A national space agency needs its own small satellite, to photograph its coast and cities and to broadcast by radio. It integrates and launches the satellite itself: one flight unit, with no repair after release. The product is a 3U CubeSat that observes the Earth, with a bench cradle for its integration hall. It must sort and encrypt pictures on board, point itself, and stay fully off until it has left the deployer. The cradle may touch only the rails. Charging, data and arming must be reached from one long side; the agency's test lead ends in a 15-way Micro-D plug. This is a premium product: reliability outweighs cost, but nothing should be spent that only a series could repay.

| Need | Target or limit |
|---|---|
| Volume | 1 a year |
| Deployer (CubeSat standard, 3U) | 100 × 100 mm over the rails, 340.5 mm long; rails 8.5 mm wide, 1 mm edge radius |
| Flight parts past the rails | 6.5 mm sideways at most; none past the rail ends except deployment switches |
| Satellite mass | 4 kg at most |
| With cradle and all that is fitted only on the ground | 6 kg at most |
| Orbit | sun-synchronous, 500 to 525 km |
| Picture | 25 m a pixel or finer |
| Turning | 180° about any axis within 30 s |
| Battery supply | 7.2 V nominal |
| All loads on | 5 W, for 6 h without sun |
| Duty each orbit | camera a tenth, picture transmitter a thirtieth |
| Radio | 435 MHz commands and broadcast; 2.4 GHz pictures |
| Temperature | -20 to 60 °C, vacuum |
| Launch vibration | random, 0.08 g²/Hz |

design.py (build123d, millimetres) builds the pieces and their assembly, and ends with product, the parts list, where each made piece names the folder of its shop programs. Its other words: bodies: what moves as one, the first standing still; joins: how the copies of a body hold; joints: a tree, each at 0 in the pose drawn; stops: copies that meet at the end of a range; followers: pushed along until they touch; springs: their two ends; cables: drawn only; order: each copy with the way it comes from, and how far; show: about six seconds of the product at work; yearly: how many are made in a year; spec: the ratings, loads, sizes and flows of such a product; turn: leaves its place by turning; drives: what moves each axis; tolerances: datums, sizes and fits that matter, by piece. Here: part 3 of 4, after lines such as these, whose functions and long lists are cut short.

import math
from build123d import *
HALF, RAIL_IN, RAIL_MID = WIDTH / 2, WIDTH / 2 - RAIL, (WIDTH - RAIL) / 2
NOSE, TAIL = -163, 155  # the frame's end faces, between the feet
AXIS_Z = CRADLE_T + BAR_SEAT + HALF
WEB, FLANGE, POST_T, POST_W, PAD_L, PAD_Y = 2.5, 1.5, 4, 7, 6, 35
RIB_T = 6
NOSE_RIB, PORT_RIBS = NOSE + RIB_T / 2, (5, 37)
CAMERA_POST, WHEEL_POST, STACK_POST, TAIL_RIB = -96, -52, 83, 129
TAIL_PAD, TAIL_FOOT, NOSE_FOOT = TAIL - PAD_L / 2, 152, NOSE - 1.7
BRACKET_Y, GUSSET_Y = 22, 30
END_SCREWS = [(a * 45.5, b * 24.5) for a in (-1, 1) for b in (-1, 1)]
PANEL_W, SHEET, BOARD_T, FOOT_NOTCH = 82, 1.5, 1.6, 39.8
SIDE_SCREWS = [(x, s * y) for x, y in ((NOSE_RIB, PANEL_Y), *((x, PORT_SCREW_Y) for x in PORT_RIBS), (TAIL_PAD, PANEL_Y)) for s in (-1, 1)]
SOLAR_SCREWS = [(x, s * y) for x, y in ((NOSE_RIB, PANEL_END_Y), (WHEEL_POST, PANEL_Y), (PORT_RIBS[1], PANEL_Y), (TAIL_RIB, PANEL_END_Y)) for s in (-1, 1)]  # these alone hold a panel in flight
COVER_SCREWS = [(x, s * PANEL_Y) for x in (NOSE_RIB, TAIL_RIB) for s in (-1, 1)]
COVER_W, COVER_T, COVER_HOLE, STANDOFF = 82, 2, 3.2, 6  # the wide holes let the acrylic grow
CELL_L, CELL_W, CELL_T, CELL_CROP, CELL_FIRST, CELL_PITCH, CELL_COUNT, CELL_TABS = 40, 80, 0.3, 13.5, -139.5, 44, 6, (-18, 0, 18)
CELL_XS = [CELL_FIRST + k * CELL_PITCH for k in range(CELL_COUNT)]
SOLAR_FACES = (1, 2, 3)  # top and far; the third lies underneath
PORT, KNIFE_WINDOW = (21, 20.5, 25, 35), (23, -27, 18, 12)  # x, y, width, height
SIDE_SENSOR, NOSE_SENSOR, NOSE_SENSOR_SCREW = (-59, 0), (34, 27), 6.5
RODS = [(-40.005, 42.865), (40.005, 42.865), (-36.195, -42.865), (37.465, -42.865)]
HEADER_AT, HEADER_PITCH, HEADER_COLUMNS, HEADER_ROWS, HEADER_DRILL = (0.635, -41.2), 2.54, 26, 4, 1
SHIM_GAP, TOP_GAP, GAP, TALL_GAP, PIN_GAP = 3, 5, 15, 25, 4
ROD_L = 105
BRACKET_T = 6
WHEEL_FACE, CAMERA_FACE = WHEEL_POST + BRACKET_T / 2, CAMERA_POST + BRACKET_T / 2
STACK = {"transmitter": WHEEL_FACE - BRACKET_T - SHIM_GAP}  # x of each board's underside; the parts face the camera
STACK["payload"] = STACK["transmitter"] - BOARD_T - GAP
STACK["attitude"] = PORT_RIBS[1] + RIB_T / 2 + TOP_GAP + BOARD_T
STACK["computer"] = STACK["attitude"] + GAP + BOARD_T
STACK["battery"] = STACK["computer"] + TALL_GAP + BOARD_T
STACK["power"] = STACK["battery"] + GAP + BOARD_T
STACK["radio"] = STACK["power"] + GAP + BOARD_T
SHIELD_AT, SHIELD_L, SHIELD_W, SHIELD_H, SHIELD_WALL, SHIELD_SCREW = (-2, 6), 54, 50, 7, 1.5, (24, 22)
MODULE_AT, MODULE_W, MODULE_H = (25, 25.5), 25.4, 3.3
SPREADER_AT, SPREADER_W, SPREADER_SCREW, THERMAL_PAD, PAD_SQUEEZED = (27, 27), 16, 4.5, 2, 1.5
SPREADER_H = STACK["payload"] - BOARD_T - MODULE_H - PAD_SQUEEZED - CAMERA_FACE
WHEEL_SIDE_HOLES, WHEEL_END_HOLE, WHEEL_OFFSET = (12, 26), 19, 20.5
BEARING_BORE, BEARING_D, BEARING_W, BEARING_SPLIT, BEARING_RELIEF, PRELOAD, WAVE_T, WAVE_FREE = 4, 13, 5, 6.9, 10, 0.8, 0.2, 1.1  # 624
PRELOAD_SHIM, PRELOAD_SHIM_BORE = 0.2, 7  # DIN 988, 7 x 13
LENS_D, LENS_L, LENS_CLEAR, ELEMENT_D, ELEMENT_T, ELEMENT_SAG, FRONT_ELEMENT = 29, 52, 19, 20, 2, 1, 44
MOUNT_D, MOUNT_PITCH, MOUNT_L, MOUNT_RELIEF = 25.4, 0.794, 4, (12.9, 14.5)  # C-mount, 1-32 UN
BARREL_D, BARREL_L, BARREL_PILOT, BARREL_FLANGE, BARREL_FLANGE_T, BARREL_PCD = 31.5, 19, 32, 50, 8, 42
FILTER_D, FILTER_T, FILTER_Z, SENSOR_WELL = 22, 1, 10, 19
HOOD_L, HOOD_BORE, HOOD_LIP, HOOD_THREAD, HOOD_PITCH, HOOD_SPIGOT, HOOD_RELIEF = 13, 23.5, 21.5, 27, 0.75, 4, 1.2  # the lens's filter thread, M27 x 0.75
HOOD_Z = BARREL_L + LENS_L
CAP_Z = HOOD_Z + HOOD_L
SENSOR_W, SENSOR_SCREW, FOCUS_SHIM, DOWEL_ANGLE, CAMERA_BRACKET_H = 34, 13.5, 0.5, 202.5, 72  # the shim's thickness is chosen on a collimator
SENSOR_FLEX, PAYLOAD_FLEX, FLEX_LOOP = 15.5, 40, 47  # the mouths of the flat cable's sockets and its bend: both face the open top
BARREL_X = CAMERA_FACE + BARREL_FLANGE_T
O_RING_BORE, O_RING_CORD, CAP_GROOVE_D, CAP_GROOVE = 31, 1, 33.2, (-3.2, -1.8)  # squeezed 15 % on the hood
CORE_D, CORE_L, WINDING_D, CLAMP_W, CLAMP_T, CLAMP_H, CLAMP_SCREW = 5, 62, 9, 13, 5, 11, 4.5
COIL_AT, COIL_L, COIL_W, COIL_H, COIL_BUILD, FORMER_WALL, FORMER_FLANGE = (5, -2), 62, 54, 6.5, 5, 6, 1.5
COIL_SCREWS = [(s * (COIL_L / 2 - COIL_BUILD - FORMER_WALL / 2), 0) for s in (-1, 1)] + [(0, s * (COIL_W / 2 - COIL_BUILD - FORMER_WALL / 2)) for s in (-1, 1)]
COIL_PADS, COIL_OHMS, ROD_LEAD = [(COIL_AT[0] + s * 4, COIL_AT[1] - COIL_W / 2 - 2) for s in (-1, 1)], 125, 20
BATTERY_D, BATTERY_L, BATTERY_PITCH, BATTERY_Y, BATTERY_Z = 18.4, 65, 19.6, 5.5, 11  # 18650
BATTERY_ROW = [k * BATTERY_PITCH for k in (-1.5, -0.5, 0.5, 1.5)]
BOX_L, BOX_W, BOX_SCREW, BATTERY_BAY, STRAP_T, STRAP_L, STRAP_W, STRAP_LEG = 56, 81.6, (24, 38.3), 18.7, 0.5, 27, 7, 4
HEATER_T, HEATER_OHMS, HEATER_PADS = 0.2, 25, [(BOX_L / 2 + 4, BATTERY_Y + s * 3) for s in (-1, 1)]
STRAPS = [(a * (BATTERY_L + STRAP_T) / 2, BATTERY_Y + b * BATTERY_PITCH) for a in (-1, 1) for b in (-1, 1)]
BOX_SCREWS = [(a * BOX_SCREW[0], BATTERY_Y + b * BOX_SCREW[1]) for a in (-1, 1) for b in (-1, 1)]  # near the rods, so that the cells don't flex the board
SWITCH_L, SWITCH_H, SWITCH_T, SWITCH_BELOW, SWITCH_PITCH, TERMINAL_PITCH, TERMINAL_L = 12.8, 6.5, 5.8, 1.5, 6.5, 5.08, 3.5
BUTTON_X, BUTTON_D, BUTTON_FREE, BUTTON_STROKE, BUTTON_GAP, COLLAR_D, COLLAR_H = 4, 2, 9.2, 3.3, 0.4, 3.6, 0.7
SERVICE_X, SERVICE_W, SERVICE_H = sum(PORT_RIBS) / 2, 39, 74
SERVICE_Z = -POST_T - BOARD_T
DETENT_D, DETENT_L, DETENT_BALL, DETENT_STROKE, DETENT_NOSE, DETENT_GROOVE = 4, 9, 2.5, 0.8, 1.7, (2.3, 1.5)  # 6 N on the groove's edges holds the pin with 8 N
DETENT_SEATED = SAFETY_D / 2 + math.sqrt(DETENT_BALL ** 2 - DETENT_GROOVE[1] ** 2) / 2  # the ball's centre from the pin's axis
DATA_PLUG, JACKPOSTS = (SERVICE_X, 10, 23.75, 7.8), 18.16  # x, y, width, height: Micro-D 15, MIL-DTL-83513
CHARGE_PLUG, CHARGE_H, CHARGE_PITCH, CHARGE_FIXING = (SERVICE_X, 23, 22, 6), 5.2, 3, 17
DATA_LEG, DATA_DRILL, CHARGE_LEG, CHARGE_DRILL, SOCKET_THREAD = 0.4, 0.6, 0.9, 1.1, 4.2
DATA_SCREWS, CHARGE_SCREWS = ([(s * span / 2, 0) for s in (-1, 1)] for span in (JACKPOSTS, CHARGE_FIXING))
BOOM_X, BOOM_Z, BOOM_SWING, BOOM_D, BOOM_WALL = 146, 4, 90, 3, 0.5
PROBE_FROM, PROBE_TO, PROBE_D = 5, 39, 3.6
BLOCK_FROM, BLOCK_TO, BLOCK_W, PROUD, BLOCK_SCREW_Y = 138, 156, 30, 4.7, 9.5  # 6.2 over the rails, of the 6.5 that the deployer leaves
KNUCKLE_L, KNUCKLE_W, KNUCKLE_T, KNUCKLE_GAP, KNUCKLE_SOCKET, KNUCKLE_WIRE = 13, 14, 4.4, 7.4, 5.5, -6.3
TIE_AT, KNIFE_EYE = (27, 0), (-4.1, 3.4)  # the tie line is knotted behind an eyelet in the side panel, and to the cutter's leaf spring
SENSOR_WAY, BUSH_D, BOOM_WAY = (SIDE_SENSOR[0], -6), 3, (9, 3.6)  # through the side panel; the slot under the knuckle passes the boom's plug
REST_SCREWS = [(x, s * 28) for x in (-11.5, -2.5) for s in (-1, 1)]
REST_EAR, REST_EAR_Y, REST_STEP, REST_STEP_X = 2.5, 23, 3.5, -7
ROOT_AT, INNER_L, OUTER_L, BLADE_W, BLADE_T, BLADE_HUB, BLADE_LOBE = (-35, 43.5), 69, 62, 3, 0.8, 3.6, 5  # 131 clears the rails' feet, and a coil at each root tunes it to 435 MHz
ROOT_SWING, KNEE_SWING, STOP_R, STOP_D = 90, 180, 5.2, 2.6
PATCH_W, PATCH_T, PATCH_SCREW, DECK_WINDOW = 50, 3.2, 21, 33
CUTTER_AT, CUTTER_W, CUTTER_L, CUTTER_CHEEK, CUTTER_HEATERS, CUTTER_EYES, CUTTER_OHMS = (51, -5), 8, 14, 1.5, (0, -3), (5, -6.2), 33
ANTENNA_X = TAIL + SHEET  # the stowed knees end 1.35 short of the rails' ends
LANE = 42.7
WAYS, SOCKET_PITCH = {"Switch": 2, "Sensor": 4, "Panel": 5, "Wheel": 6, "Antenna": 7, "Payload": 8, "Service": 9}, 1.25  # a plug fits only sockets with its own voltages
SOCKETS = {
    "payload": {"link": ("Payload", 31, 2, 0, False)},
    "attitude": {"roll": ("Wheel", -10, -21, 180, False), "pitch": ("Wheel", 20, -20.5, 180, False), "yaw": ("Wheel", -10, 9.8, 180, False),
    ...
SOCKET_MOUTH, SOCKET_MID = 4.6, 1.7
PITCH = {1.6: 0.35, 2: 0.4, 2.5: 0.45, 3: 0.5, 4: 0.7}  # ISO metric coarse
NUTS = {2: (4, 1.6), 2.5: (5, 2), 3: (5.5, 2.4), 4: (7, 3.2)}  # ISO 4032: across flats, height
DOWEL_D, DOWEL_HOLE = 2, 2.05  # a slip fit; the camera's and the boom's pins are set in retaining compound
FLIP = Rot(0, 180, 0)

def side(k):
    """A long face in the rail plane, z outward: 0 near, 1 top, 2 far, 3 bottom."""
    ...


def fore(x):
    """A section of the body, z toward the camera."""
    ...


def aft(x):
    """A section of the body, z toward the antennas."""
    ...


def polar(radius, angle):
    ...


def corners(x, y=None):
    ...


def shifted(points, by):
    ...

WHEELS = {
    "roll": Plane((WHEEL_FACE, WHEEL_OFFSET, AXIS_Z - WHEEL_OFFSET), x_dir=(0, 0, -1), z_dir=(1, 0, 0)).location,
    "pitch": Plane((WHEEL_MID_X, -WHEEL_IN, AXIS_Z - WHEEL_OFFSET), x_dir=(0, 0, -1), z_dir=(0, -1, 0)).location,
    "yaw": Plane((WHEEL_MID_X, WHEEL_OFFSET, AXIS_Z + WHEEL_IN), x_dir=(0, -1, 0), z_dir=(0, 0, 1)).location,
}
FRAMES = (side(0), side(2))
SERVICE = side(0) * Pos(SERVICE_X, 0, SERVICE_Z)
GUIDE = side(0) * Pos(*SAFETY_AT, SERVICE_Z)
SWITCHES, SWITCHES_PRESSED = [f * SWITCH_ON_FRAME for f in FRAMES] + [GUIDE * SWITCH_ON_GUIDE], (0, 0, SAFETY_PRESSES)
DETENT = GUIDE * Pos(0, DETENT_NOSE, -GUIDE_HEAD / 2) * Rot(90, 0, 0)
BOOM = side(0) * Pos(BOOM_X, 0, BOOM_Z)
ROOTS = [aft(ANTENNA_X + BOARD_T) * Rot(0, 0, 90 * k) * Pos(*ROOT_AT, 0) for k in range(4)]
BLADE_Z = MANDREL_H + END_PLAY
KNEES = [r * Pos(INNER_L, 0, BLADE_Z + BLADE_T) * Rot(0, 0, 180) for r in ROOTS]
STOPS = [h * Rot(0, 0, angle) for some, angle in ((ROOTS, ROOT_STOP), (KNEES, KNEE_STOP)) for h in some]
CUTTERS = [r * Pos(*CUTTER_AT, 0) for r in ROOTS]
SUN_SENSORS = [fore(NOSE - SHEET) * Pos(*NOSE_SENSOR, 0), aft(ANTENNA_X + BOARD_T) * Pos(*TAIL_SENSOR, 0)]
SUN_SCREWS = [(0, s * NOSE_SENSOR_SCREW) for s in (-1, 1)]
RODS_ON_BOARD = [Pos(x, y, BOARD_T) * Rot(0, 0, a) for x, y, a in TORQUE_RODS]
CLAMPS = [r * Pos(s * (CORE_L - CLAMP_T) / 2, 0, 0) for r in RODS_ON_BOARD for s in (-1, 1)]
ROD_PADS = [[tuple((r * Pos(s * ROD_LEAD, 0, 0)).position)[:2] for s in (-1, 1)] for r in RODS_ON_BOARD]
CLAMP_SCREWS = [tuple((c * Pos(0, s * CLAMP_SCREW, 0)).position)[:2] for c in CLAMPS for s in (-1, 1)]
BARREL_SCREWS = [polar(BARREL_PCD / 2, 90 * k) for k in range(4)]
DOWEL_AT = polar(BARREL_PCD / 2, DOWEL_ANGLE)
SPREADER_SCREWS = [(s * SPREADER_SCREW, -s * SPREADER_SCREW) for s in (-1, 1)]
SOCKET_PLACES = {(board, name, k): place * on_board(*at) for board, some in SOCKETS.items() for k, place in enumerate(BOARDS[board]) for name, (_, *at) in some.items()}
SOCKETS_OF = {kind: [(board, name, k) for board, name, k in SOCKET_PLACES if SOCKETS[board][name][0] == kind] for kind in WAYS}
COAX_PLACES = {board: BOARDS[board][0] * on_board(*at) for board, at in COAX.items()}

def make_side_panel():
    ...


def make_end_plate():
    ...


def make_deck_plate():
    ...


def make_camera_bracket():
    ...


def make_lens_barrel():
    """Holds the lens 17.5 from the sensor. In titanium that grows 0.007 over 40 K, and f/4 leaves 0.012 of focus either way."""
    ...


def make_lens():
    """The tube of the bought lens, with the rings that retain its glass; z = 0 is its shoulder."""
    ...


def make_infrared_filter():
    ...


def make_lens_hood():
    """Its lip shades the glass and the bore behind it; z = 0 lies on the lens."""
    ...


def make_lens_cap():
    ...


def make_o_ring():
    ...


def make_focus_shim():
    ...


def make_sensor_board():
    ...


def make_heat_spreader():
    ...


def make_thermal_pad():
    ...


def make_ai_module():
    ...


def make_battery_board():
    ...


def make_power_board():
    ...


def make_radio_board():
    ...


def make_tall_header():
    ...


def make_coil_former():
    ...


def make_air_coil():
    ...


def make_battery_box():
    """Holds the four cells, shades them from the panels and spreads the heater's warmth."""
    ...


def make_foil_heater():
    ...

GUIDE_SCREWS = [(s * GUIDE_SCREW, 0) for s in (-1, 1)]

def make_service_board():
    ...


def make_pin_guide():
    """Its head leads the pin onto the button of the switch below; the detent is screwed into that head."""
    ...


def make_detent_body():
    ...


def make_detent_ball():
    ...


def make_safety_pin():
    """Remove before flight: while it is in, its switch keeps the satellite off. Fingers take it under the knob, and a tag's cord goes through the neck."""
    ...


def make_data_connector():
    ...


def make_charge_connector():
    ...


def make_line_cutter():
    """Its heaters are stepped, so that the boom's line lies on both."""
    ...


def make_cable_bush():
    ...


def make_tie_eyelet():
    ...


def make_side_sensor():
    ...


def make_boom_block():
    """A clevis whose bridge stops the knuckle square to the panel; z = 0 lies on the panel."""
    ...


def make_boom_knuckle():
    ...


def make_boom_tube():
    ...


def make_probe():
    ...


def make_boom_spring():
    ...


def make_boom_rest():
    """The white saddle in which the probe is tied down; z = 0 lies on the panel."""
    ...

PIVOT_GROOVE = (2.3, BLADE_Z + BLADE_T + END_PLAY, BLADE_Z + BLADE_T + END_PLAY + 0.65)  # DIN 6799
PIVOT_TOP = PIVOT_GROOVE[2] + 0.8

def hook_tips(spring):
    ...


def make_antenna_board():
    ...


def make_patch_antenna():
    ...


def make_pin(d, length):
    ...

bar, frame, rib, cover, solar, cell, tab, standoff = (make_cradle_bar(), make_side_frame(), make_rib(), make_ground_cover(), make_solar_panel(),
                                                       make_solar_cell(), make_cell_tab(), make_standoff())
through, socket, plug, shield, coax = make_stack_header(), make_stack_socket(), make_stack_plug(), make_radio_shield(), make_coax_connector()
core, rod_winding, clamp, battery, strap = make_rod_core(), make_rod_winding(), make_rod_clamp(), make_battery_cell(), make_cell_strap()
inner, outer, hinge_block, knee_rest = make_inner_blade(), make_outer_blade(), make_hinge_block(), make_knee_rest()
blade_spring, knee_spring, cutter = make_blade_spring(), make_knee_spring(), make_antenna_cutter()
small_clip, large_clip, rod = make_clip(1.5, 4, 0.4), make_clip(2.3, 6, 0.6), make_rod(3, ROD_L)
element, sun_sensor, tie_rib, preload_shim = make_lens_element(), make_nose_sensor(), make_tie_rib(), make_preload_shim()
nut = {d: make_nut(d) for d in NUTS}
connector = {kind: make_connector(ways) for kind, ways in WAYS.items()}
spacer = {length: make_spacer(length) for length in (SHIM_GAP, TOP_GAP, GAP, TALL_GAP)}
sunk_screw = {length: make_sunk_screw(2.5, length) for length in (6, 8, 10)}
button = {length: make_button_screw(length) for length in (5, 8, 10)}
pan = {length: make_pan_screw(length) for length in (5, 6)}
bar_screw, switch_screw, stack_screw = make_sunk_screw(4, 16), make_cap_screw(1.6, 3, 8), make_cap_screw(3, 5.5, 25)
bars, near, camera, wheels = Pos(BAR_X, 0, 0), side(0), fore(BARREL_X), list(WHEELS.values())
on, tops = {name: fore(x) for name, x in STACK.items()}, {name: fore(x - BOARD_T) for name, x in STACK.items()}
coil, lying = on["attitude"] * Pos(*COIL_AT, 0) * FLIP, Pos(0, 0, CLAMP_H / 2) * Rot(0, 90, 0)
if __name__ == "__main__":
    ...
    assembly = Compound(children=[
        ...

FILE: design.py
        on["battery"] * make_battery_board(),  # Battery board-1
        on["power"] * make_power_board(),  # Power board-1
        on["radio"] * make_radio_board(),  # Radio board-1
        *[on[b] * Pos(*HEADER_AT, 0) * FLIP * plug for b in ("payload", "attitude")],  # Stack plug
        *[tops[b] * Pos(*HEADER_AT, 0) * socket for b in ("transmitter", "radio")],  # Stack socket
        *[tops[b] * Pos(*HEADER_AT, 0) * through for b in ("computer", "power")],  # Stack header
        tops["battery"] * Pos(*HEADER_AT, 0) * make_tall_header(),  # Tall header-1
        *[on["transmitter"] * Pos(x, y, -SHIM_GAP) * spacer[SHIM_GAP] for x, y in RODS],  # Short spacer
        *[on["radio"] * Pos(x, y, -SHIM_GAP) * spacer[SHIM_GAP] for x, y in RODS],  # Peel shim
        *[tops["attitude"] * Pos(x, y, 0) * spacer[TOP_GAP] for x, y in RODS],  # Top spacer
        *[tops[b] * Pos(x, y, 0) * spacer[GAP] for b in ("transmitter", "radio", "power", "computer") for x, y in RODS],  # Spacer
        *[tops["battery"] * Pos(x, y, 0) * spacer[TALL_GAP] for x, y in RODS],  # Tall spacer
        *[tops["payload"] * Pos(x, y, 0) * stack_screw for x, y in RODS],  # Stack screw
        *[fore((PORT_RIBS[1] + TAIL_RIB - ROD_L) / 2) * Pos(x, y, 0) * rod for x, y in RODS],  # Stack rod
        *[fore(at) * Pos(x, y, 0) * nut[3] for at in (TAIL_RIB + RIB_T / 2 + NUTS[3][1], PORT_RIBS[1] - RIB_T / 2) for x, y in RODS],  # Stack nut
        *[tops[b] * Pos(*SHIELD_AT, 0) * shield for b in ("transmitter", "radio")],  # Radio shield
        *[on[b] * Pos(x, y, 0) * FLIP * pan[5] for b in ("transmitter", "radio") for x, y in shifted(corners(*SHIELD_SCREW), SHIELD_AT)],  # Shield screw
        tops["payload"] * Pos(*MODULE_AT, 0) * make_ai_module(),  # AI module-1
        *[on["attitude"] * r * lying * core for r in RODS_ON_BOARD],  # Rod core
        *[on["attitude"] * r * lying * rod_winding for r in RODS_ON_BOARD],  # Rod winding
        *[on["attitude"] * c * clamp for c in CLAMPS],  # Rod clamp
        *[on["attitude"] * Pos(x, y, 0) * FLIP * pan[5] for x, y in CLAMP_SCREWS],  # Clamp screw
        coil * make_coil_former(),  # Coil former-1
        coil * make_air_coil(),  # Air coil-1
        *[tops["attitude"] * Pos(x, y, 0) * button[8] for x, y in shifted(COIL_SCREWS, COIL_AT)],  # Former screw
        tops["battery"] * Pos(0, BATTERY_Y, 0) * make_foil_heater(),  # Foil heater-1
        tops["battery"] * Pos(0, BATTERY_Y, HEATER_T) * make_battery_box(),  # Battery box-1
        *[tops["battery"] * Pos(0, BATTERY_Y + y, HEATER_T + BATTERY_Z) * Rot(0, math.copysign(90, -y), 0) * Pos(0, 0, -BATTERY_L / 2) * battery for y in BATTERY_ROW],  # Battery cell
        *[tops["battery"] * Plane.YZ.offset(x - STRAP_T / 2).location * Pos(y, 0, 0) * strap for x, y in STRAPS],  # Cell strap
        *[on["battery"] * Pos(x, y, 0) * FLIP * button[5] for x, y in BOX_SCREWS],  # Box screw
        *[SOCKET_PLACES[key] * connector["Switch"] for key in SOCKETS_OF["Switch"]],  # Switch connector
        *[SOCKET_PLACES[key] * connector["Sensor"] for key in SOCKETS_OF["Sensor"]],  # Sensor connector
        *[SOCKET_PLACES[key] * connector["Panel"] for key in SOCKETS_OF["Panel"]],  # Panel connector
        *[SOCKET_PLACES[key] * connector["Wheel"] for key in SOCKETS_OF["Wheel"]],  # Wheel connector
        *[SOCKET_PLACES[key] * connector["Antenna"] for key in SOCKETS_OF["Antenna"]],  # Antenna connector
        *[SOCKET_PLACES[key] * connector["Payload"] for key in SOCKETS_OF["Payload"]],  # Payload connector
        *[SOCKET_PLACES[key] * connector["Service"] for key in SOCKETS_OF["Service"]],  # Service connector
        *[place * coax for place in COAX_PLACES.values()],  # Coax connector
        fore(CAMERA_FACE) * make_camera_bracket(),  # Camera bracket-1
        camera * make_lens_barrel(),  # Lens barrel-1
        camera * Pos(0, 0, FILTER_Z) * make_infrared_filter(),  # Infrared filter-1
        camera * Pos(0, 0, BARREL_L) * make_lens(),  # Lens-1
        *[camera * place * element for place in (Pos(0, 0, BARREL_L + FRONT_ELEMENT), Pos(0, 0, BARREL_L) * FLIP)],  # Lens element
        camera * Pos(0, 0, HOOD_Z) * make_lens_hood(),  # Lens hood-1
        camera * Pos(0, 0, CAP_Z) * make_lens_cap(),  # Lens cap-1
        camera * Pos(0, 0, CAP_Z + sum(CAP_GROOVE) / 2) * make_o_ring(),  # Cap O-ring-1
        camera * Pos(0, 0, -FOCUS_SHIM) * make_focus_shim(),  # Focus shim-1
        camera * Pos(0, 0, -FOCUS_SHIM - BOARD_T) * Rot(0, 0, 180) * make_sensor_board(),  # Sensor board-1
        *[camera * Pos(x, y, -FOCUS_SHIM - BOARD_T) * FLIP * pan[5] for x, y in corners(SENSOR_SCREW)],  # Sensor screw
        fore(CAMERA_FACE) * Pos(*DOWEL_AT, BRACKET_T - 10) * make_pin(DOWEL_D, 10),  # Camera dowel-1
        *[fore(CAMERA_FACE) * Pos(x, y, BRACKET_T) * button[10] for x, y in BARREL_SCREWS + shifted(SPREADER_SCREWS, SPREADER_AT)],  # Camera screw
        fore(CAMERA_FACE) * Pos(*SPREADER_AT, 0) * make_heat_spreader(),  # Heat spreader-1
        fore(CAMERA_FACE) * Pos(*SPREADER_AT, -SPREADER_H - THERMAL_PAD) * make_thermal_pad(),  # Thermal pad-1
        SERVICE * make_service_board(),  # Service board-1
        *[SERVICE * Pos(x, y, 0) * FLIP * button[5] for x, y in corners(PORT_RIBS[1] - SERVICE_X, BRACKET_Y)],  # Service screw
        near * Pos(*DATA_PLUG[:2], -POST_T) * make_data_connector(),  # Data connector-1
        near * Pos(*CHARGE_PLUG[:2], -POST_T) * make_charge_connector(),  # Charge connector-1
        *[near * Pos(x, y, SERVICE_Z) * FLIP * pan[5] for x, y in shifted(DATA_SCREWS, DATA_PLUG) + shifted(CHARGE_SCREWS, CHARGE_PLUG)],  # Socket screw
        near * Pos(*KNIFE_WINDOW[:2], -POST_T) * make_line_cutter(),  # Line cutter-1
        GUIDE * make_pin_guide(),  # Pin guide-1
        DETENT * make_detent_body(),  # Detent body-1
        DETENT * Pos(0, 0, DETENT_NOSE - DETENT_SEATED) * make_detent_ball(),  # Detent ball-1
        *[GUIDE * Pos(x, y, BOARD_T) * pan[5] for x, y in GUIDE_SCREWS],  # Guide screw
        GUIDE * Pos(0, 0, BOARD_T) * make_safety_pin(),  # Safety pin-1
        fore(NOSE) * make_end_plate(),  # End plate-1
        *[fore(NOSE - SHEET) * Pos(x, y, 0) * button[5] for x, y in END_SCREWS],  # End screw
        *[s * sun_sensor for s in SUN_SENSORS],  # Fine sun sensor
        *[s * Pos(x, y, 1.5) * pan[5] for s in SUN_SENSORS for x, y in SUN_SCREWS],  # Sun sensor screw
        *[s * Pos(x, y, -wall) * FLIP * nut[2] for s, wall in zip(SUN_SENSORS, (SHEET, BOARD_T)) for x, y in SUN_SCREWS],  # Sun sensor nut
        aft(TAIL) * make_deck_plate(),  # Deck plate-1
        aft(ANTENNA_X) * make_antenna_board(),  # Antenna board-1
        aft(ANTENNA_X + BOARD_T) * make_patch_antenna(),  # Patch antenna-1
        *[aft(ANTENNA_X + BOARD_T + PATCH_T) * Pos(x, y, 0) * button[10] for x, y in corners(PATCH_SCREW)],  # Patch screw
        *[aft(TAIL) * Pos(x, y, 0) * FLIP * nut[2.5] for x, y in corners(PATCH_SCREW)],  # Patch nut
        *[aft(ANTENNA_X + BOARD_T) * Pos(x, y, 0) * button[8] for x, y in END_SCREWS],  # Deck screw
        *[s * hinge_block for s in STOPS],  # Hinge block
        *[h * Pos(INNER_L, 0, 0) * knee_rest for h in ROOTS],  # Knee rest
        *[h * blade_spring for h in ROOTS],  # Blade spring
        *[h * knee_spring for h in KNEES],  # Knee spring
        *[c * cutter for c in CUTTERS],  # Antenna cutter
        *[h * Pos(0, 0, BLADE_Z) * inner for h in ROOTS],  # Inner blade
        *[h * Pos(0, 0, BLADE_Z) * outer for h in KNEES],  # Outer blade
        *[h * Pos(0, 0, PIVOT_GROOVE[1] + 0.02) * Rot(0, 0, -90) * large_clip for h in ROOTS + KNEES],  # Hinge clip
        near * make_side_panel(),  # Side panel-1
        near * Pos(*SENSOR_WAY, 0) * make_cable_bush(),  # Cable bush-1

        near * Pos(*TIE_AT, 0) * make_tie_eyelet(),  # Tie eyelet-1
        *[near * Pos(x, y, SHEET) * button[5] for x, y in SIDE_SCREWS],  # Side screw
        near * Pos(*SIDE_SENSOR, SHEET) * make_side_sensor(),  # Coarse sun sensor-1
        near * Pos(0, 0, SHEET) * make_boom_rest(),  # Boom rest-1
        *[near * Pos(x, y, SHEET + REST_EAR) * pan[6] for x, y in REST_SCREWS],  # Rest screw
        *[near * Pos(x, y, 0) * FLIP * nut[2] for x, y in REST_SCREWS],  # Rest nut
        near * Pos(0, 0, SHEET) * make_boom_block(),  # Boom block-1
        *[near * Pos(TAIL_PAD, s * BLOCK_SCREW_Y, SHEET + PROUD) * sunk_screw[10] for s in (-1, 1)],  # Block screw
        BOOM * Rot(90, 0, 0) * Pos(0, 0, -BLOCK_W / 2) * make_pin(DOWEL_D, BLOCK_W),  # Boom pin-1
        BOOM * make_boom_spring(),  # Boom spring-1
        BOOM * make_boom_knuckle(),  # Boom knuckle-1
        near * Pos(PROBE_TO, 0, BOOM_Z) * Rot(0, 90, 0) * make_boom_tube(),  # Boom tube-1
        near * Pos(PROBE_TO, 0, BOOM_Z) * Rot(0, 90, 0) * make_probe(),  # Magnetometer probe-1
        *[side(k) * solar for k in SOLAR_FACES],  # Solar panel
        *[side(k) * Pos(x, 0, BOARD_T) * cell for k in SOLAR_FACES for x in CELL_XS],  # Solar cell
        *[side(k) * Pos(x + CELL_L, 0, BOARD_T) * tab for k in SOLAR_FACES for x in CELL_XS],  # Cell tab
        *[side(k) * Pos(x, y, BOARD_T) * button[5] for k in SOLAR_FACES for x, y in SOLAR_SCREWS],  # Solar screw
        *[side(k) * Pos(x, y, BOARD_T) * standoff for k in SOLAR_FACES for x, y in COVER_SCREWS],  # Standoff
        *[side(k) * Pos(0, 0, BOARD_T + STANDOFF) * cover for k in SOLAR_FACES],  # Ground cover
        *[side(k) * Pos(x, y, BOARD_T + STANDOFF + COVER_T) * button[5] for k in SOLAR_FACES for x, y in COVER_SCREWS],  # Cover screw
    ])


# ================================================================ harness

def inside(a, b, x):
    """A point so far toward the port, so far above the axis, and at x."""
    return Vector(x, -a, AXIS_Z + b)


def point(place, *at):
    return (place * Pos(*at)).position


def mouth(board, name, k=0, across=0):
    return point(COAX_PLACES[board] if name == "coax" else SOCKET_PLACES[board, name, k], across, -SOCKET_MOUTH, SOCKET_MID)


def to_lane(board, name, across=0):
    """From a socket on a stack board out into the notch beside it."""
    start = mouth(board, name, across=across)
    return [start, Vector(start.X, math.copysign(LANE, start.Y), start.Z)]


def lead(d, finish, points, first="satellite"):
    """A cable along straight runs, with bends of over three diameters."""
    through = [[points[0], (points[1] - points[0]).normalized()]]
    for k, (a, b, c) in enumerate(zip(points, points[1:], points[2:])):
        before, after = (b - a).normalized(), (c - b).normalized()
        room = min((b - a).length * (0.48 if k else 0.9), (c - b).length * (0.48 if k < len(points) - 3 else 0.9))
        reach = min(room, max(3.3 * d * math.tan(math.radians(before.get_angle(after)) / 2), 1.5 * d))
        through += [[b - before * reach, before], [b + after * reach, after]]
    through.append([points[-1], (points[-1] - points[-2]).normalized()])
    return {"d": d, "finish": finish, "through": [["satellite" if k else first, list(at), list(way)] for k, (at, way) in enumerate(through)]}


def braid(hinge, fixed, moving, swing):
    """Tinsel from a pivot's head to its blade, soldered at both ends, so that the antenna's current needs no sliding contact."""
    top, blade, bow = PIVOT_TOP + 0.15, BLADE_Z + BLADE_T + 0.15, math.copysign(3, swing)
    stations = ((fixed, (0, 0, top), (*polar(1, swing / 2), 0)), (moving, (4.5, bow, top), (1, 0, 0)), (moving, (9, 0, blade), (0.6, -bow / 3.75, 0)))
    return {"d": 0.3, "finish": COPPER, "through": [[body, list(point(hinge, *at)), list(point(hinge, *ahead) - hinge.position)] for body, at, ahead in stations]}


WIRE, POWER_WIRE, COAX_WIRE, COPPER, TIE_LINE = "white plastic", "red plastic", "#b5824a plastic", "copper", "#e8e0b0 plastic"
ATTITUDE_X = STACK["attitude"] - BOARD_T - SOCKET_MID
COMMON, BREAK = ((s * TERMINAL_PITCH, -SWITCH_BELOW - TERMINAL_L, SWITCH_T / 2) for s in (-1, 1))  # a switch conducts between these when it is let go
PANEL_LEAD_X, PANEL_LEAD = SOCKETS["solar"]["lead"][1], HALF - SOCKET_MID
ON_ATTITUDE = fore(STACK["attitude"])
DECK_LEAD, TIE_TOP = ANTENNA_X - SOCKET_MID, 2 * (BLADE_Z + BLADE_T) + 0.5
FLEX_XS = (BARREL_X + FOCUS_SHIM + BOARD_T + 1, STACK["payload"] - BOARD_T - 1)

# Supply rails
#   Each deployment switch and the safety pin's switch works one MOSFET in the battery's line and one in the panels'. Any one of them cuts both, and with them
#     the charger, the heater and every load. The near rail's switch comes first, so nothing flows in the deployer, and it opens the battery's return too
#   panels, 14.4 V and 0.5 A each -> three MOSFETs in series -> diode -> main bus, 6 to 17 V, which lit panels feed whatever the battery's charge and temperature
#   battery, 6 to 8.13 V, 4 A fuse, 47 Wh -> three MOSFETs in series -> switched battery -> ideal diode -> main bus
#   main bus -> charger, which takes only what leaves the bus at 12.1 V, near the panels' peak, and gives 8.13 V and 1 A at most,
#     only from 0 to 45 C by a thermistor of its own -> switched battery
#   on the ground: a bench supply at the port, 8.4 V and 0.65 A -> fuse, 1 A -> diode -> battery, also with the pin in
#   switched battery -> resettable fuse, 1.1 A -> antenna lead -> a heater in each antenna cutter, 0.9 A in all, or else the spare ones
#   switched battery -> resettable fuse, 0.75 A -> stack header and service link -> both heaters of the boom's line cutter, in parallel, 0.44 A in all
#   main bus -> 5 V, 2 A -> a current-limiting switch each for the computer (0.15 A), the radio (0.3 A) and the payload link (0.75 A) -> processor, camera and transmitter,
#     whose amplifiers have a switch of their own; the controller sheds or restarts each
#     a fourth such switch -> foil heater, 0.2 A -> a MOSFET on the battery board, which a thermostat opens above 35 C
#   main bus -> 5 V, 3 A, a converter of its own that the controller switches -> attitude board (three H-bridges, 40 mA each, to the rods, 0.2 A m2, and the air coil)
#     -> a lead with power and I2C to each wheel board -> three-phase bridge (0.5 A peak, 0.83 stalled) -> stator; three Hall sensors on that board
#     Braking wheels give back 1.6 W at most; above 5.5 V a chopper on the attitude board takes up to 2.3 W
#   5 V -> a 3.3 V regulator on each board -> its chips. The attitude board's feeds the sensors on its own I2C, each at an address of its own:
#     a lead each to the nose and side sun sensors, and one -> antenna board -> magnetometer and tail sun sensor
#   3.3 V -> flat cable -> 2.8 V and 1.8 V on the sensor board: every camera line is 1.8 V, as the processor's are
#   main bus -> 3.3 V, 2 A -> the power board's own controller and the stack header
# Over an orbit, camera down, the panels give the battery 2.5 W. The loads take 1.7 W, with the payload on a tenth of the time and the amplifiers a thirtieth; 5 W while all work.
# Each lead is laced to the ribs and posts that it passes, and its plug is staked with epoxy; neither is drawn
CABLES = [
    lead(1.2, WIRE, [mouth("wheel", "bus", 0), inside(-48.2, -WHEEL_OFFSET, mouth("wheel", "bus", 0).X), inside(-48.2, -WHEEL_OFFSET, -8), inside(-21, -21, 16),
                     inside(-21, -21, ATTITUDE_X), mouth("attitude", "roll")]),
    lead(1.2, WIRE, [mouth("wheel", "bus", 1), Vector(ATTITUDE_X, *tuple(mouth("wheel", "bus", 1))[1:]), mouth("attitude", "pitch")]),
    lead(1.2, WIRE, [mouth("wheel", "bus", 2), Vector(ATTITUDE_X, *tuple(mouth("wheel", "bus", 2))[1:]), mouth("attitude", "yaw")]),
    *[lead(0.4, COPPER, [point(ON_ATTITUDE, x, y, BOARD_T + z) for z in ((CLAMP_H - WINDING_D) / 2, 0)]) for pads in ROD_PADS for x, y in pads],
    *[lead(0.4, COPPER, [point(ON_ATTITUDE, x, y + back, z) for back, z in ((2.2, -3), (0, -3), (0, 0))]) for x, y in COIL_PADS],
    lead(1.6, WIRE, [*to_lane("payload", "link"), inside(LANE, 2, -71), inside(LANE, 8.5, -63), inside(LANE, 8.5, -8), inside(40.5, 8.5, 2), inside(40.5, 8.5, 33),
                     inside(LANE, 8.5, 42), *to_lane("computer", "link")[::-1]]),
    # The flat cable, 50 long, is latched to the sensor on the bench, and to the payload board through the open top.
    lead(0.3, "#d08a20 plastic", [inside(0, b, x) for b, x in ((SENSOR_FLEX, FLEX_XS[0]), (FLEX_LOOP, FLEX_XS[0]), (FLEX_LOOP, FLEX_XS[1]), (PAYLOAD_FLEX, FLEX_XS[1]))]),
    lead(1.2, WIRE, [inside(*NOSE_SENSOR, NOSE - SHEET), inside(*NOSE_SENSOR, -140), inside(36, 8, -112), inside(36, 8, -90), inside(LANE, 15.3, -82), inside(LANE, 15.3, -45),
                     *to_lane("attitude", "nose sun")[::-1]]),
    lead(1, WIRE, [inside(HALF + SHEET, -6, SIDE_SENSOR[0]), inside(LANE, -6, SIDE_SENSOR[0]), inside(LANE, 6, SIDE_SENSOR[0]), *to_lane("attitude", "side sun")[::-1]]),
    lead(1.1, COAX_WIRE, [*to_lane("transmitter", "coax"), inside(LANE, 13.5, 138), inside(0, 0, 138), inside(0, 0, ANTENNA_X + BOARD_T - 8)]),
    lead(1.1, COAX_WIRE, [*to_lane("radio", "coax"), inside(-LANE, -26, 144), inside(-22, -DECK_WINDOW, 147), inside(-11, -DECK_WINDOW, DECK_LEAD), mouth("antenna", "coax")]),
    lead(1.4, POWER_WIRE, [*to_lane("power", "antenna"), inside(LANE, 22, 141), inside(26, DECK_WINDOW, 145), inside(14, DECK_WINDOW, DECK_LEAD), mouth("antenna", "lead")]),
    lead(1.2, WIRE, [SUN_SENSORS[1].position, inside(-DECK_WINDOW, 0, 147), inside(-26, DECK_WINDOW, 147), inside(-15, DECK_WINDOW, DECK_LEAD), mouth("antenna", "tail sun")]),
    lead(1.2, WIRE, [mouth("antenna", "sensors"), inside(DECK_WINDOW, -15, DECK_LEAD), inside(DECK_WINDOW, -15, 143), inside(LANE, -11, 134), *to_lane("attitude", "boom")[::-1]]),
    lead(1.2, POWER_WIRE, [mouth("solar", "lead", 0), inside(-12, PANEL_LEAD, PANEL_LEAD_X), inside(-20, 10, PANEL_LEAD_X + 2), inside(-LANE, 10, PANEL_LEAD_X + 2), *to_lane("power", "top")[::-1]]),
    lead(1.2, POWER_WIRE, [mouth("solar", "lead", 1), inside(-PANEL_LEAD, -12, PANEL_LEAD_X), inside(-LANE, -12, PANEL_LEAD_X - 7), inside(-LANE, -5, 122), *to_lane("power", "far")[::-1]]),
    lead(1.2, POWER_WIRE, [mouth("solar", "lead", 2), inside(12, -PANEL_LEAD, PANEL_LEAD_X), inside(12, -20, PANEL_LEAD_X), inside(-LANE, -20, PANEL_LEAD_X), *to_lane("power", "bottom")[::-1]]),
    *[cable for switch, name, s in zip(SWITCHES, ("near switch", "far switch"), (1, -1)) for b in [SOCKETS["power"][name][2]] for cable in (
        lead(0.8, POWER_WIRE, [point(switch, *COMMON), inside(43.5 * s, -35.4 * s, 131), inside(LANE * s, b + 0.6 * s, 127), *to_lane("power", name, 0.6)[::-1]]),
        lead(0.8, POWER_WIRE, [point(switch, *BREAK), inside(44.6 * s, -45.5 * s, 133), inside(41.8 * s, -36 * s, 133), inside(41.8 * s, b - 0.6 * s, 126), *to_lane("power", name, -0.6)[::-1]]))],
    *[lead(0.8, POWER_WIRE, [point(SWITCHES[2], *end), point(SWITCHES[2], end[0], -12 - 2 * b, end[2]), inside(16 - 2 * b, b, 27), inside(LANE, b, 34), *to_lane("power", "pin", b)[::-1]])
      for end, b in ((COMMON, 0.6), (BREAK, -0.6))],
    lead(1.2, WIRE, [mouth("service", "link"), inside(LANE, -17, SERVICE_X), *to_lane("computer", "service")[::-1]]),
    # The boom's plug goes in through the slot under its knuckle, and is seated through the open top. The boom draws 10 mm of its lead out of this loop as it swings.
    lead(0.8, WIRE, [point(BOOM, KNUCKLE_WIRE, 0, -KNUCKLE_T / 2), inside(22, 0, BOOM_X + KNUCKLE_WIRE), inside(DECK_WINDOW, 15, 146), inside(DECK_WINDOW, 15, DECK_LEAD), mouth("antenna", "boom")], first="boom"),
    *[braid(root, "satellite", f"inner blade {k + 1}", ROOT_SWING) for k, root in enumerate(ROOTS)],
    *[braid(knee, f"inner blade {k + 1}", f"outer blade {k + 1}", -KNEE_SWING) for k, knee in enumerate(KNEES)],
    lead(0.3, TIE_LINE, [point(side(0), TIE_AT[0], y, z) for y, z in ((KNIFE_WINDOW[1] + KNIFE_EYE[0], KNIFE_EYE[1] - POST_T), (-29.9, 0.9), (-25.2, 2), (0, 6.05), (2.05, 5.3), (2.05, 3), (TIE_AT[1], 1.75), (TIE_AT[1], -0.5))]),
    *[lead(0.3, TIE_LINE, [point(c, 0, y, z) for y, z in ((CUTTER_EYES[0] + 0.4, 1.4), (7, 3.2), (7, TIE_TOP), (3.1, TIE_TOP), (0.8, 1.15), (-0.6, 1.15), (-2.4, 3.25), (-3.6, 3.25), (CUTTER_EYES[1], 1.8))]) for c in CUTTERS],
]


# ================================================================ order of assembly

def copies(name, first=1, count=1):
    return [f"{name}-{k}" for k in range(first, first + count)]


def batch(name, k, count):
    """The k-th batch of so many copies."""
    return copies(name, k * count + 1, count)


def way(place, x=0, y=0, z=1):
    return [round(v, 6) for v in point(place, x, y, z) - place.position]


def put(names, towards=None, travel=20):
    names = [names] if isinstance(names, str) else names
    return {"put": names, "from": towards, "travel": travel} if towards else {"put": names}


def group(name, *steps):
    return {"group": name, "steps": list(steps)}


FORWARD, BACKWARD, NEAR, FAR, ABOVE, BELOW = [-1, 0, 0], [1, 0, 0], [0, -1, 0], [0, 1, 0], [0, 0, 1], [0, 0, -1]
CONNECTORS = {key: f"{kind} connector-{k + 1}" for kind, keys in SOCKETS_OF.items() for k, key in enumerate(keys)}


def connectors(board, k=0):
    return [copy for (on, _, which), copy in CONNECTORS.items() if (on, which) == (board, k)]


def wheel_steps(k, name):
    up, down, n = way(WHEELS[name]), way(WHEELS[name], z=-1), k + 1
    bearing = lambda i: [f"Bearing inner ring-{i}", f"Bearing outer ring-{i}"]
    return [
        group(f"{name} board", put(f"Wheel board-{n}"), put(connectors("wheel", k), down), put([f"Stator-{n}", f"Stator winding-{n}"], up)),
        group(f"{name} rotor", put(f"Rotor-{n}"), put(f"Rotor shaft-{n}", down, 35), put(bearing(2 * n - 1), down), put(bearing(2 * n), up), put(f"Magnet ring-{n}", down)),
        group(f"{name} wheel", put(f"Wheel frame-{n}"), put(f"@{name} board", up, 40), put(batch("Wheel board screw", k, 4), up, 40),
              put(f"@{name} rotor", up, 35), put(f"Wave washer-{n}", up), put(f"Preload shim-{n}", up), put(f"Wheel bridge-{n}", up),
              put(batch("Bridge screw", k, 4), up), put(f"Launch stop-{n}", up)),
    ]


def radio_steps(k, name, board):
    return group(name, put(board), put([f"Stack socket-{k + 1}", f"Coax connector-{k + 1}", f"Radio shield-{k + 1}"], FORWARD), put(batch("Shield screw", k, 4), BACKWARD))


def switch_steps(k, towards):
    return [put([f"Switch {part}-{k + 1}" for part in ("case", "button", "terminals")], towards), put(batch("Switch screw", k, 2), towards)]


def dowel_steps(k):
    return [put(batch("Frame dowel", k, 2), NEAR), put(batch("Frame dowel", k + 2, 2), FAR)]


def frame_steps(k):
    inward, n = way(FRAMES[k], z=-1), k + 1
    return [put(f"Side frame-{n}"), put(f"Plunger spring-{n}", BACKWARD), put(f"Plunger-{n}", BACKWARD, 30), put(f"Plunger clip-{n}", inward, 10), *switch_steps(k, inward)]


def solar_steps(k):
    out, n = way(side(SOLAR_FACES[k])), k + 1
    return [group(f"solar panel {n}", put(f"Solar panel-{n}"), put(connectors("solar", k), [-v for v in out]), put(batch("Solar cell", k, CELL_COUNT) + batch("Cell tab", k, CELL_COUNT), out)),
            put(f"@solar panel {n}", out), put(batch("Solar screw", k, len(SOLAR_SCREWS)), out), put(batch("Standoff", k, 4), out), put(f"Ground cover-{n}", out), put(batch("Cover screw", k, 4), out)]


SATELLITE = [
    group("far frame", *frame_steps(1)),
    put("@far frame"),
    *[step for k, name in enumerate(WHEELS) for step in wheel_steps(k, name)],
    radio_steps(0, "transmitter", "Transmitter board-1"),
    group("processor", put("Payload board-1"), put(["AI module-1", *connectors("payload")], FORWARD), put("Stack plug-1", BACKWARD)),
    group("wheel bay", put("Wheel bracket-1"), *dowel_steps(1), put([f"@{name} wheel" for name in WHEELS], BACKWARD), put(copies("Wheel screw", 1, 12), FORWARD),
          put(copies("Short spacer", 1, 4), FORWARD), put("@transmitter", FORWARD), put(batch("Spacer", 0, 4), FORWARD), put("@processor", FORWARD), put(copies("Stack screw", 1, 4), FORWARD, 30)),
    group("lens", put("Lens barrel-1"), put("Infrared filter-1", FORWARD), put(["Lens-1", *copies("Lens element", 1, 2)], FORWARD), put("Lens hood-1", FORWARD),
          put("Focus shim-1", BACKWARD), put("Sensor board-1", BACKWARD), put(copies("Sensor screw", 1, 4), BACKWARD)),
    group("camera", put("Camera bracket-1"), *dowel_steps(0), put("Camera dowel-1", BACKWARD), put("@lens", BACKWARD, 90), put("Heat spreader-1", BACKWARD),
          put(copies("Camera screw", 1, 6), FORWARD), put("Thermal pad-1", BACKWARD)),
    group("fore bay", put("@wheel bay"), put("@camera", FORWARD)),  # held together on the thermal pad while their dowels enter the frame
    put("@fore bay", NEAR), put(batch("Bracket screw", 1, 4), FAR),
    radio_steps(1, "radio", "Radio board-1"),
    group("power", put("Power board-1"), put(["Stack header-2", *connectors("power")], FORWARD)),
    group("battery", put("Battery board-1"), put(["Tall header-1", "Foil heater-1"], FORWARD), put("Battery box-1", FORWARD), put(copies("Box screw", 1, 4), BACKWARD),
          put(copies("Battery cell", 1, 4), NEAR, 70), put(copies("Cell strap", 1, 4), FORWARD, 25)),
    group("computer", put("Computer board-1"), put(["Stack header-1", *connectors("computer")], FORWARD)),
    *[group(f"torque rod {k + 1}", put(f"Rod core-{k + 1}"), {"put": [f"Rod winding-{k + 1}"], "in_place": "wound"},
            *[put(clamp, way(ON_ATTITUDE * r, s, 0, 0), 10) for clamp, s in zip(batch("Rod clamp", k, 2), (-1, 1))]) for k, r in enumerate(RODS_ON_BOARD)],
    group("air coil", put("Coil former-1"), {"put": ["Air coil-1"], "in_place": "wound"}),
    group("attitude", put("Attitude board-1"), put(connectors("attitude"), FORWARD), put("Stack plug-2", BACKWARD), put(["@torque rod 1", "@torque rod 2"], FORWARD),
          put(copies("Clamp screw", 1, 8), BACKWARD), put("@air coil", BACKWARD), put(copies("Former screw", 1, 4), FORWARD)),
    group("avionics", put(copies("Rib", 5, 2)), put(copies("Stack rod", 1, 4), FORWARD), put(batch("Stack nut", 0, 4), BACKWARD),
          *[step for spacers, board in ((copies("Peel shim", 1, 4), "@radio"), (batch("Spacer", 1, 4), "@power"), (batch("Spacer", 2, 4), "@battery"),
                                        (copies("Tall spacer", 1, 4), "@computer"), (batch("Spacer", 3, 4), "@attitude"), (copies("Top spacer", 1, 4), copies("Rib", 3, 2)))
            for step in (put(spacers, FORWARD, 110), put(board, FORWARD, 110))], put(batch("Stack nut", 1, 4), FORWARD)),
    put("@avionics", NEAR), put(copies("Rib", 1, 2) + copies("Tie rib", 1, 2), NEAR), put(batch("Rib screw", 1, 8), FAR),
    group("pin switch", put("Pin guide-1"), *switch_steps(2, BACKWARD)),
    group("service", put("Service board-1"), put(connectors("service"), FAR), put(["Data connector-1", "Charge connector-1", "Line cutter-1"], NEAR), put(copies("Socket screw", 1, 4), FAR),
          put("@pin switch", FAR), put(copies("Guide screw", 1, 2), NEAR), put("Safety pin-1", NEAR, 30), put(["Detent body-1", "Detent ball-1"], ABOVE, 12)),  # the detent is set against the pin
    group("near frame", *frame_steps(0), put("@service", FAR), put(copies("Service screw", 1, 4), FAR)),
    put("@near frame", NEAR, 40), put(batch("Rib screw", 0, 8) + batch("Bracket screw", 0, 4), NEAR),  # both frames' screws are tightened last, with the rails on a surface plate
    group("nose", put("End plate-1"), put("Fine sun sensor-1", FORWARD), put(copies("Sun sensor screw", 1, 2), FORWARD), put(copies("Sun sensor nut", 1, 2), BACKWARD)),
    put("@nose", FORWARD), put(copies("End screw", 1, 4), FORWARD),
    group("cap", put("Lens cap-1"), put("Cap O-ring-1", BACKWARD)), put("@cap", FORWARD),
    group("antenna deck", put("Antenna board-1"), put([*connectors("antenna"), "Coax connector-3"], FORWARD),
          put([*copies("Hinge block", 1, 4), *copies("Antenna cutter", 1, 4), *copies("Knee rest", 1, 4), "Fine sun sensor-2"], BACKWARD), put(copies("Sun sensor screw", 3, 2), BACKWARD),
          put(copies("Sun sensor nut", 3, 2), FORWARD), put("Deck plate-1", FORWARD), put("Patch antenna-1", BACKWARD), put(copies("Patch screw", 1, 4), BACKWARD),
          put(copies("Patch nut", 1, 4), FORWARD)),
    put("@antenna deck", BACKWARD, 25), put(copies("Deck screw", 1, 4), BACKWARD),
    *[group(f"blade {n}", put(f"Inner blade-{n}"), put(f"Hinge block-{n + 4}", BACKWARD), put(f"Knee spring-{n}", BACKWARD)) for n in range(1, 5)],
    put(copies("Blade spring", 1, 4), BACKWARD), put([f"@blade {n}" for n in range(1, 5)], BACKWARD),
    *[put(f"Hinge clip-{k + 1}", way(root, 0, 1, 0), 8) for k, root in enumerate(ROOTS)],
    put(copies("Outer blade", 1, 4), BACKWARD),
    *[put(f"Hinge clip-{k + 5}", way(knee, 0, 1, 0), 8) for k, knee in enumerate(KNEES)],
    group("port side", put("Side panel-1"), put(["Cable bush-1", "Tie eyelet-1"], FAR), put(["Coarse sun sensor-1", "Boom rest-1"], NEAR), put(copies("Rest screw", 1, 4), NEAR), put(copies("Rest nut", 1, 4), FAR)),
    put("@port side", NEAR), put(copies("Side screw", 1, 8), NEAR),
    group("boom arm", put("Boom knuckle-1"), put("Boom tube-1", FORWARD), put("Magnetometer probe-1", FORWARD)),
    group("boom hinge", put("Boom block-1"), put("Boom spring-1", FAR), put("@boom arm", NEAR), put("Boom pin-1", ABOVE, 32)),
    put("@boom hinge", NEAR), put(copies("Block screw", 1, 2), NEAR),
    *[step for k in range(len(SOLAR_FACES)) for step in solar_steps(k)],
]
ORDER = [put("Cradle plate-1"), put(copies("Cradle bar", 1, 2), ABOVE), put(copies("Bar screw", 1, 6), BELOW), put(copies("Stop stud", 1, 4), FORWARD),
         put(copies("End stop", 1, 2), FORWARD, 40), put(copies("Stop nut", 1, 4), FORWARD, 30), group("satellite", *SATELLITE), put("@satellite", ABOVE, 40)]


def members(steps):
    return [name for step in steps for name in (members(step["steps"]) if "group" in step else step["put"]) if name[0] != "@"]


# ================================================================ product

MOVING = {
    **{f"{name} rotor": [f"Rotor-{k + 1}", f"Rotor shaft-{k + 1}", f"Magnet ring-{k + 1}", *batch("Bearing inner ring", k, 2)] for k, name in enumerate(WHEELS)},
    **{f"inner blade {n}": [f"Inner blade-{n}", f"Knee spring-{n}", f"Hinge block-{n + 4}", f"Hinge clip-{n + 4}"] for n in range(1, 5)},
    **{f"outer blade {n}": [f"Outer blade-{n}"] for n in range(1, 5)},
    "boom": ["Boom knuckle-1", "Boom tube-1", "Magnetometer probe-1"],
    **{f"plunger {n}": [f"Plunger-{n}", f"Plunger clip-{n}"] for n in (1, 2)},
    **{f"button {n}": [f"Switch button-{n}"] for n in (1, 2, 3)},
    "safety pin": ["Safety pin-1"], "detent ball": ["Detent ball-1"], "lens cap": ["Lens cap-1", "Cap O-ring-1"],
}
LIFT, SLEW = 170, 45
LIFTED = {"body.slide": LIFT}


def joint(name, kind, on, moves, place, axis=(0, 0, 1), **more):
    return {"name": name, "type": kind, "on": on, "moves": moves, "at": list(place.position), "axis": way(place, *axis), **more}


def hooked(copy, spring, place, *bodies):
    return {"copy": copy, **{end: [body, list(point(place, *tip))] for end, body, tip in zip(("from", "to"), bodies, hook_tips(spring))}}


def made(folder, material, finish, **more):
    return {"folder": folder, "material": material, "finish": finish, **more}


def bought(name, material, finish, grams, **more):
    return {"bought": name, "material": material, "finish": finish, "grams": grams, **more}


def inserts(places):
    return [{"male": False, "d": 2, "pitch": PITCH[2], "from": [x, y, 0], "to": [x, y, SOCKET_THREAD]} for x, y in places]


def standard(name):
    return {"bought": name, "finish": "stainless steel"}


AL, HARD_AL, SHEET_AL, POM, BRONZE = "aluminium 6061-T6", "aluminium 7075-T6", "aluminium 5052-H32", "acetal (POM)", "phosphor bronze"
BLACK, BRIGHT, GOLD, GREEN = "black anodised", "aluminium", "gold anodised", "#1f7a48 plastic"
MOTOR = "frameless slotless outer-rotor brushless motor 38 x 6, 4 poles, 5 V, 6 ohm, 6 mN m/A, 0.5 A, with solder pins"
SWITCH = f"subminiature long-stroke microswitch 13 x 6, pin plunger, {BUTTON_STROKE} mm of stroke, 1.5 N, sliding gold contacts, 0.05 mA to 0.1 A, solder"
BALL_PLUNGER = "ball plunger M4 x 9, slot, stainless steel, 4 to 9 N"
LENS = "ruggedised athermal C-mount lens 75 mm f/4, six elements, 29 x 52, fixed focus, 170 lp/mm from -20 to 60 C"
SOLAR_CELL = "triple-junction solar cell 40 x 80 with cover glass and welded stress-relief interconnector, 2.4 V 0.5 A"
SOLDERED = {
    "Payload board-1": ["Stack plug-1", "AI module-1", *connectors("payload")], "Transmitter board-1": ["Stack socket-1", "Coax connector-1"],
    "Attitude board-1": ["Stack plug-2", *connectors("attitude")], "Computer board-1": ["Stack header-1", *connectors("computer")],
    "Battery board-1": ["Tall header-1", "Foil heater-1", *copies("Cell strap", 1, 4)], "Power board-1": ["Stack header-2", *connectors("power")],
    "Radio board-1": ["Stack socket-2", "Coax connector-2"], "Service board-1": ["Data connector-1", "Charge connector-1", "Line cutter-1", *connectors("service")],
    "Antenna board-1": ["Coax connector-3", *connectors("antenna"), *copies("Hinge block", 1, 4), *copies("Antenna cutter", 1, 4)],
    **{f"Wheel board-{k + 1}": [*connectors("wheel", k), f"Stator winding-{k + 1}"] for k in range(3)},
    **{f"Solar panel-{k + 1}": connectors("solar", k) + batch("Cell tab", k, CELL_COUNT) for k in range(3)},
    **{f"Inner blade-{n}": [f"Hinge block-{n + 4}"] for n in range(1, 5)},
}
BONDED = {
    **{f"Solar panel-{k + 1}": batch("Solar cell", k, CELL_COUNT) for k in range(3)},  # silicone, and silver epoxy on the back contact
    **{f"Wheel frame-{n}": [f"Stator-{n}"] for n in (1, 2, 3)}, **{f"Rotor-{n}": [f"Magnet ring-{n}"] for n in (1, 2, 3)},
    **{f"Rod core-{k + 1}": [f"Rod winding-{k + 1}", *batch("Rod clamp", k, 2)] for k in range(2)},
    "Heat spreader-1": ["Thermal pad-1"],  # the pad sticks by its own tack
    "Battery box-1": ["Foil heater-1", *copies("Battery cell", 1, 4)], "Side panel-1": ["Coarse sun sensor-1", "Cable bush-1", "Tie eyelet-1"],
    "Boom tube-1": ["Boom knuckle-1", "Magnetometer probe-1"], "Boom block-1": ["Boom pin-1"], "Lens barrel-1": ["Infrared filter-1"], "Antenna board-1": copies("Knee rest", 1, 4),
    "Camera bracket-1": ["Camera dowel-1"],
}

product = {
    "name": "Al-Munther 3U CubeSat Earth-observation satellite, in its integration cradle",
    "yearly": 1,
    "pieces": {
        "Cradle plate": made("cradle_plate", SHEET_AL, BRIGHT), "Cradle bar": made("cradle_bar", POM, "#e6e8e6 plastic"), "End stop": made("end_stop", POM, "#e6e8e6 plastic"),
        "Side frame": made("side_frame", HARD_AL, BLACK), "Rib": made("rib", HARD_AL, BRIGHT), "Tie rib": made("tie_rib", HARD_AL, BRIGHT),
        "Side panel": made("side_panel", SHEET_AL, BLACK), "End plate": made("end_plate", SHEET_AL, BLACK), "Deck plate": made("deck_plate", SHEET_AL, BLACK),
        "Ground cover": made("ground_cover", "acrylic", "clear"), "Solar panel": made("solar_panel", "FR4", "white plastic"),
        "Wheel bracket": made("wheel_bracket", AL, BRIGHT), "Wheel frame": made("wheel_frame", AL, GOLD), "Wheel bridge": made("wheel_bridge", AL, GOLD),
        "Rotor": made("rotor", "stainless steel 430", "stainless steel"), "Rotor shaft": made("rotor_shaft", "stainless steel 303", "stainless steel"),
        "Camera bracket": made("camera_bracket", AL, BRIGHT),
        "Lens barrel": made("lens_barrel", "titanium grade 2", "black paint", threads=[{"male": False, "d": MOUNT_D, "pitch": MOUNT_PITCH, "from": [0, 0, BARREL_L], "to": [0, 0, MOUNT_RELIEF[1]]}]),
        "Lens hood": made("lens_hood", AL, BLACK, threads=[{"male": True, "d": HOOD_THREAD, "pitch": HOOD_PITCH, "from": [0, 0, -HOOD_RELIEF], "to": [0, 0, -HOOD_SPIGOT]}]),
        "Lens cap": made("lens_cap", POM, "black plastic"), "Focus shim": made("focus_shim", "stainless steel 304", "stainless steel"),
        "Heat spreader": made("heat_spreader", AL, BRIGHT), "Radio shield": made("radio_shield", AL, BRIGHT),
        **{f"{name.capitalize()} board": made(f"{name}_board", "FR4", GREEN) for name in (*STACK, "wheel", "sensor", "service")},
        "Antenna board": made("antenna_board", "FR4", "black plastic"),
        "Rod core": made("rod_core", "stainless steel 430", "stainless steel"),
        "Rod clamp": made("rod_clamp", AL, BRIGHT), "Coil former": made("coil_former", POM, "#d8c9a0 plastic"), "Battery box": made("battery_box", AL, BRIGHT),
        "Cell strap": made("cell_strap", "nickel silver", "nickel"),
        "Plunger": made("plunger", POM, "white plastic"), "Plunger spring": made("plunger_spring", "stainless steel 304", "stainless steel"),
        "Pin guide": made("pin_guide", AL, BRIGHT), "Safety pin": made("safety_pin", AL, "red anodised"),
        "Boom block": made("boom_block", AL, "grey anodised"), "Boom knuckle": made("boom_knuckle", AL, "dark grey anodised"), "Boom tube": made("boom_tube", HARD_AL, BRIGHT),
        "Boom spring": made("boom_spring", "stainless spring steel 301", "stainless steel"), "Boom rest": made("boom_rest", POM, "#cfd2cf plastic"),
        # The blades wear a bonded film of MoS2 and turn on nickel, so that no like metals touch and weld in vacuum
        "Inner blade": made("inner_blade", BRONZE, "dark grey paint"), "Outer blade": made("outer_blade", BRONZE, "dark grey paint"), "Hinge block": made("hinge_block", "brass C360", "nickel"),
        "Knee rest": made("knee_rest", AL, "dark grey anodised"),
        "Blade spring": made("blade_spring", "stainless spring steel 301", "stainless steel"), "Knee spring": made("knee_spring", "stainless spring steel 301", "stainless steel"),
        "Solar cell": bought(SOLAR_CELL, "germanium", "#4a4c55 paint", 3.6), "Cell tab": bought(SOLAR_CELL, "kovar", "#e0b48c paint", 0.066),
        "Stator": bought(MOTOR, "electrical steel", "#5a5f66 paint", 21), "Stator winding": bought(MOTOR, "copper", "copper", 7),
        "Magnet ring": bought(MOTOR, "samarium cobalt", "#3c3f44 paint", 15),
        "Bearing inner ring": {"bought": "BEARING 624"}, "Bearing outer ring": {"bought": "BEARING 624"},  # shielded, ceramic balls, vacuum grease
        "Wave washer": bought("wave spring washer for bearing 624, 12.6 x 10 x 0.2, 1.1 high, 15 N at 0.8", "spring steel", "bright steel", 0.072, flexible=True),
        "Preload shim": bought(f"shim ring {PRELOAD_SHIM_BORE} x {BEARING_D} x {PRELOAD_SHIM}, stainless steel, DIN 988, selected at assembly", "stainless steel 301", "stainless steel", 0.15),
        "Lens": bought(LENS, "aluminium", BLACK, 68, threads=[{"male": True, "d": MOUNT_D, "pitch": MOUNT_PITCH, "from": [0, 0, 0], "to": [0, 0, -MOUNT_L]},
                                                               {"male": False, "d": HOOD_THREAD, "pitch": HOOD_PITCH, "from": [0, 0, LENS_L], "to": [0, 0, LENS_L - HOOD_SPIGOT - 0.5]}]),
        "Lens element": bought(LENS, "glass", "clear glass", 2), "Infrared filter": bought("infrared cut filter 22 x 1, passes 420 to 660 nm", "glass", "clear glass", 0.95),
        "Detent body": bought(BALL_PLUNGER, "stainless steel 303", "stainless steel", 0.67, threads=[{"male": True, "d": DETENT_D, "pitch": PITCH[DETENT_D], "from": [0, 0, -DETENT_L], "to": [0, 0, 0]}]),
        "Detent ball": bought(BALL_PLUNGER, "hardened steel", "hardened steel", 0.064),
        "AI module": bought("Sipeed M1 neural processor module, 5 V 1 W", "FR4", "nickel", 5), "Thermal pad": bought("thermal pad 16 x 16 x 2, 5 W/mK", "silicone", "#d98fa0 rubber", 1.5),
        "Stack plug": bought("PC/104 pin header 4 x 26, 2.54 mm pitch", "pbt", "black plastic", 6), "Stack socket": bought("PC/104 socket 4 x 26, 11 mm high", "pbt", "black plastic", 13),
        "Stack header": bought("PC/104 stack-through header 4 x 26, 11 mm high", "pbt", "black plastic", 16), "Tall header": bought("PC/104 stack-through header 4 x 26, 21 mm high", "pbt", "black plastic", 27),
        **{name: bought(f"aluminium round spacer M3 x {length}, plain, outside 6", "aluminium", BRIGHT, round(0.055 * length, 2))
           for name, length in (("Short spacer", SHIM_GAP), ("Top spacer", TOP_GAP), ("Spacer", GAP), ("Tall spacer", TALL_GAP))},
        "Peel shim": bought("laminated aluminium shim 3.2 x 6 x 4, layers of 0.05", "aluminium", BRIGHT, 0.17),  # peeled until the stack fits between its ribs
        "Cap O-ring": {"bought": f"ORING {O_RING_BORE}x{O_RING_CORD}", "material": "silicone", "finish": "black rubber"},
        "Rod winding": bought(f"coil of enamelled copper wire 0.125, 4,100 turns, {COIL_OHMS} ohm", "copper", "copper", 11),
        "Air coil": bought(f"coil of enamelled copper wire 0.16, 770 turns, {COIL_OHMS} ohm", "copper", "copper", 28),
        "Foil heater": bought(f"self-adhesive polyimide foil heater 56 x 81, {HEATER_OHMS} ohm, 5 V 1 W, with solder lands", "polyimide", "#b8701c plastic", 1.5),
        "Battery cell": bought("lithium-ion cell 18650, 3.6 V 3.3 Ah", "steel", "#2f6fb0 plastic", 47),
        **{f"{kind} connector": bought(f"Molex PicoBlade {ways}-way keyed socket with plug, 1 A", "pa6", "#e9e2cc plastic", round(0.1 + 0.05 * ways, 2)) for kind, ways in WAYS.items()},
        "Coax connector": bought("U.FL coaxial socket with plug", "brass", "gold", 0.1),
        "Data connector": bought("Micro-D 15 socket with jackposts, vertical, through-hole, with M2 inserts", "aluminium", "#54543a paint", 4, threads=inserts(DATA_SCREWS)),
        "Charge connector": bought("4-way keyed charging socket, 3 A, vertical, through-hole, with M2 inserts", "pps", "#6b4028 plastic", 1.5, threads=inserts(CHARGE_SCREWS)),
        "Line cutter": bought(f"thermal knife, two {CUTTER_OHMS} ohm resistors in parallel, in polyimide, each 7.2 V 1.6 W for 20 s, with a leaf that keeps 2 N on the line", "polyimide", "#8a5a14 plastic", 1),
        "Antenna cutter": bought(f"thermal knife with line eyes, two {CUTTER_OHMS} ohm heaters, each 7.2 V 1.6 W for 20 s", "polyimide", "#8a5a14 plastic", 0.4),
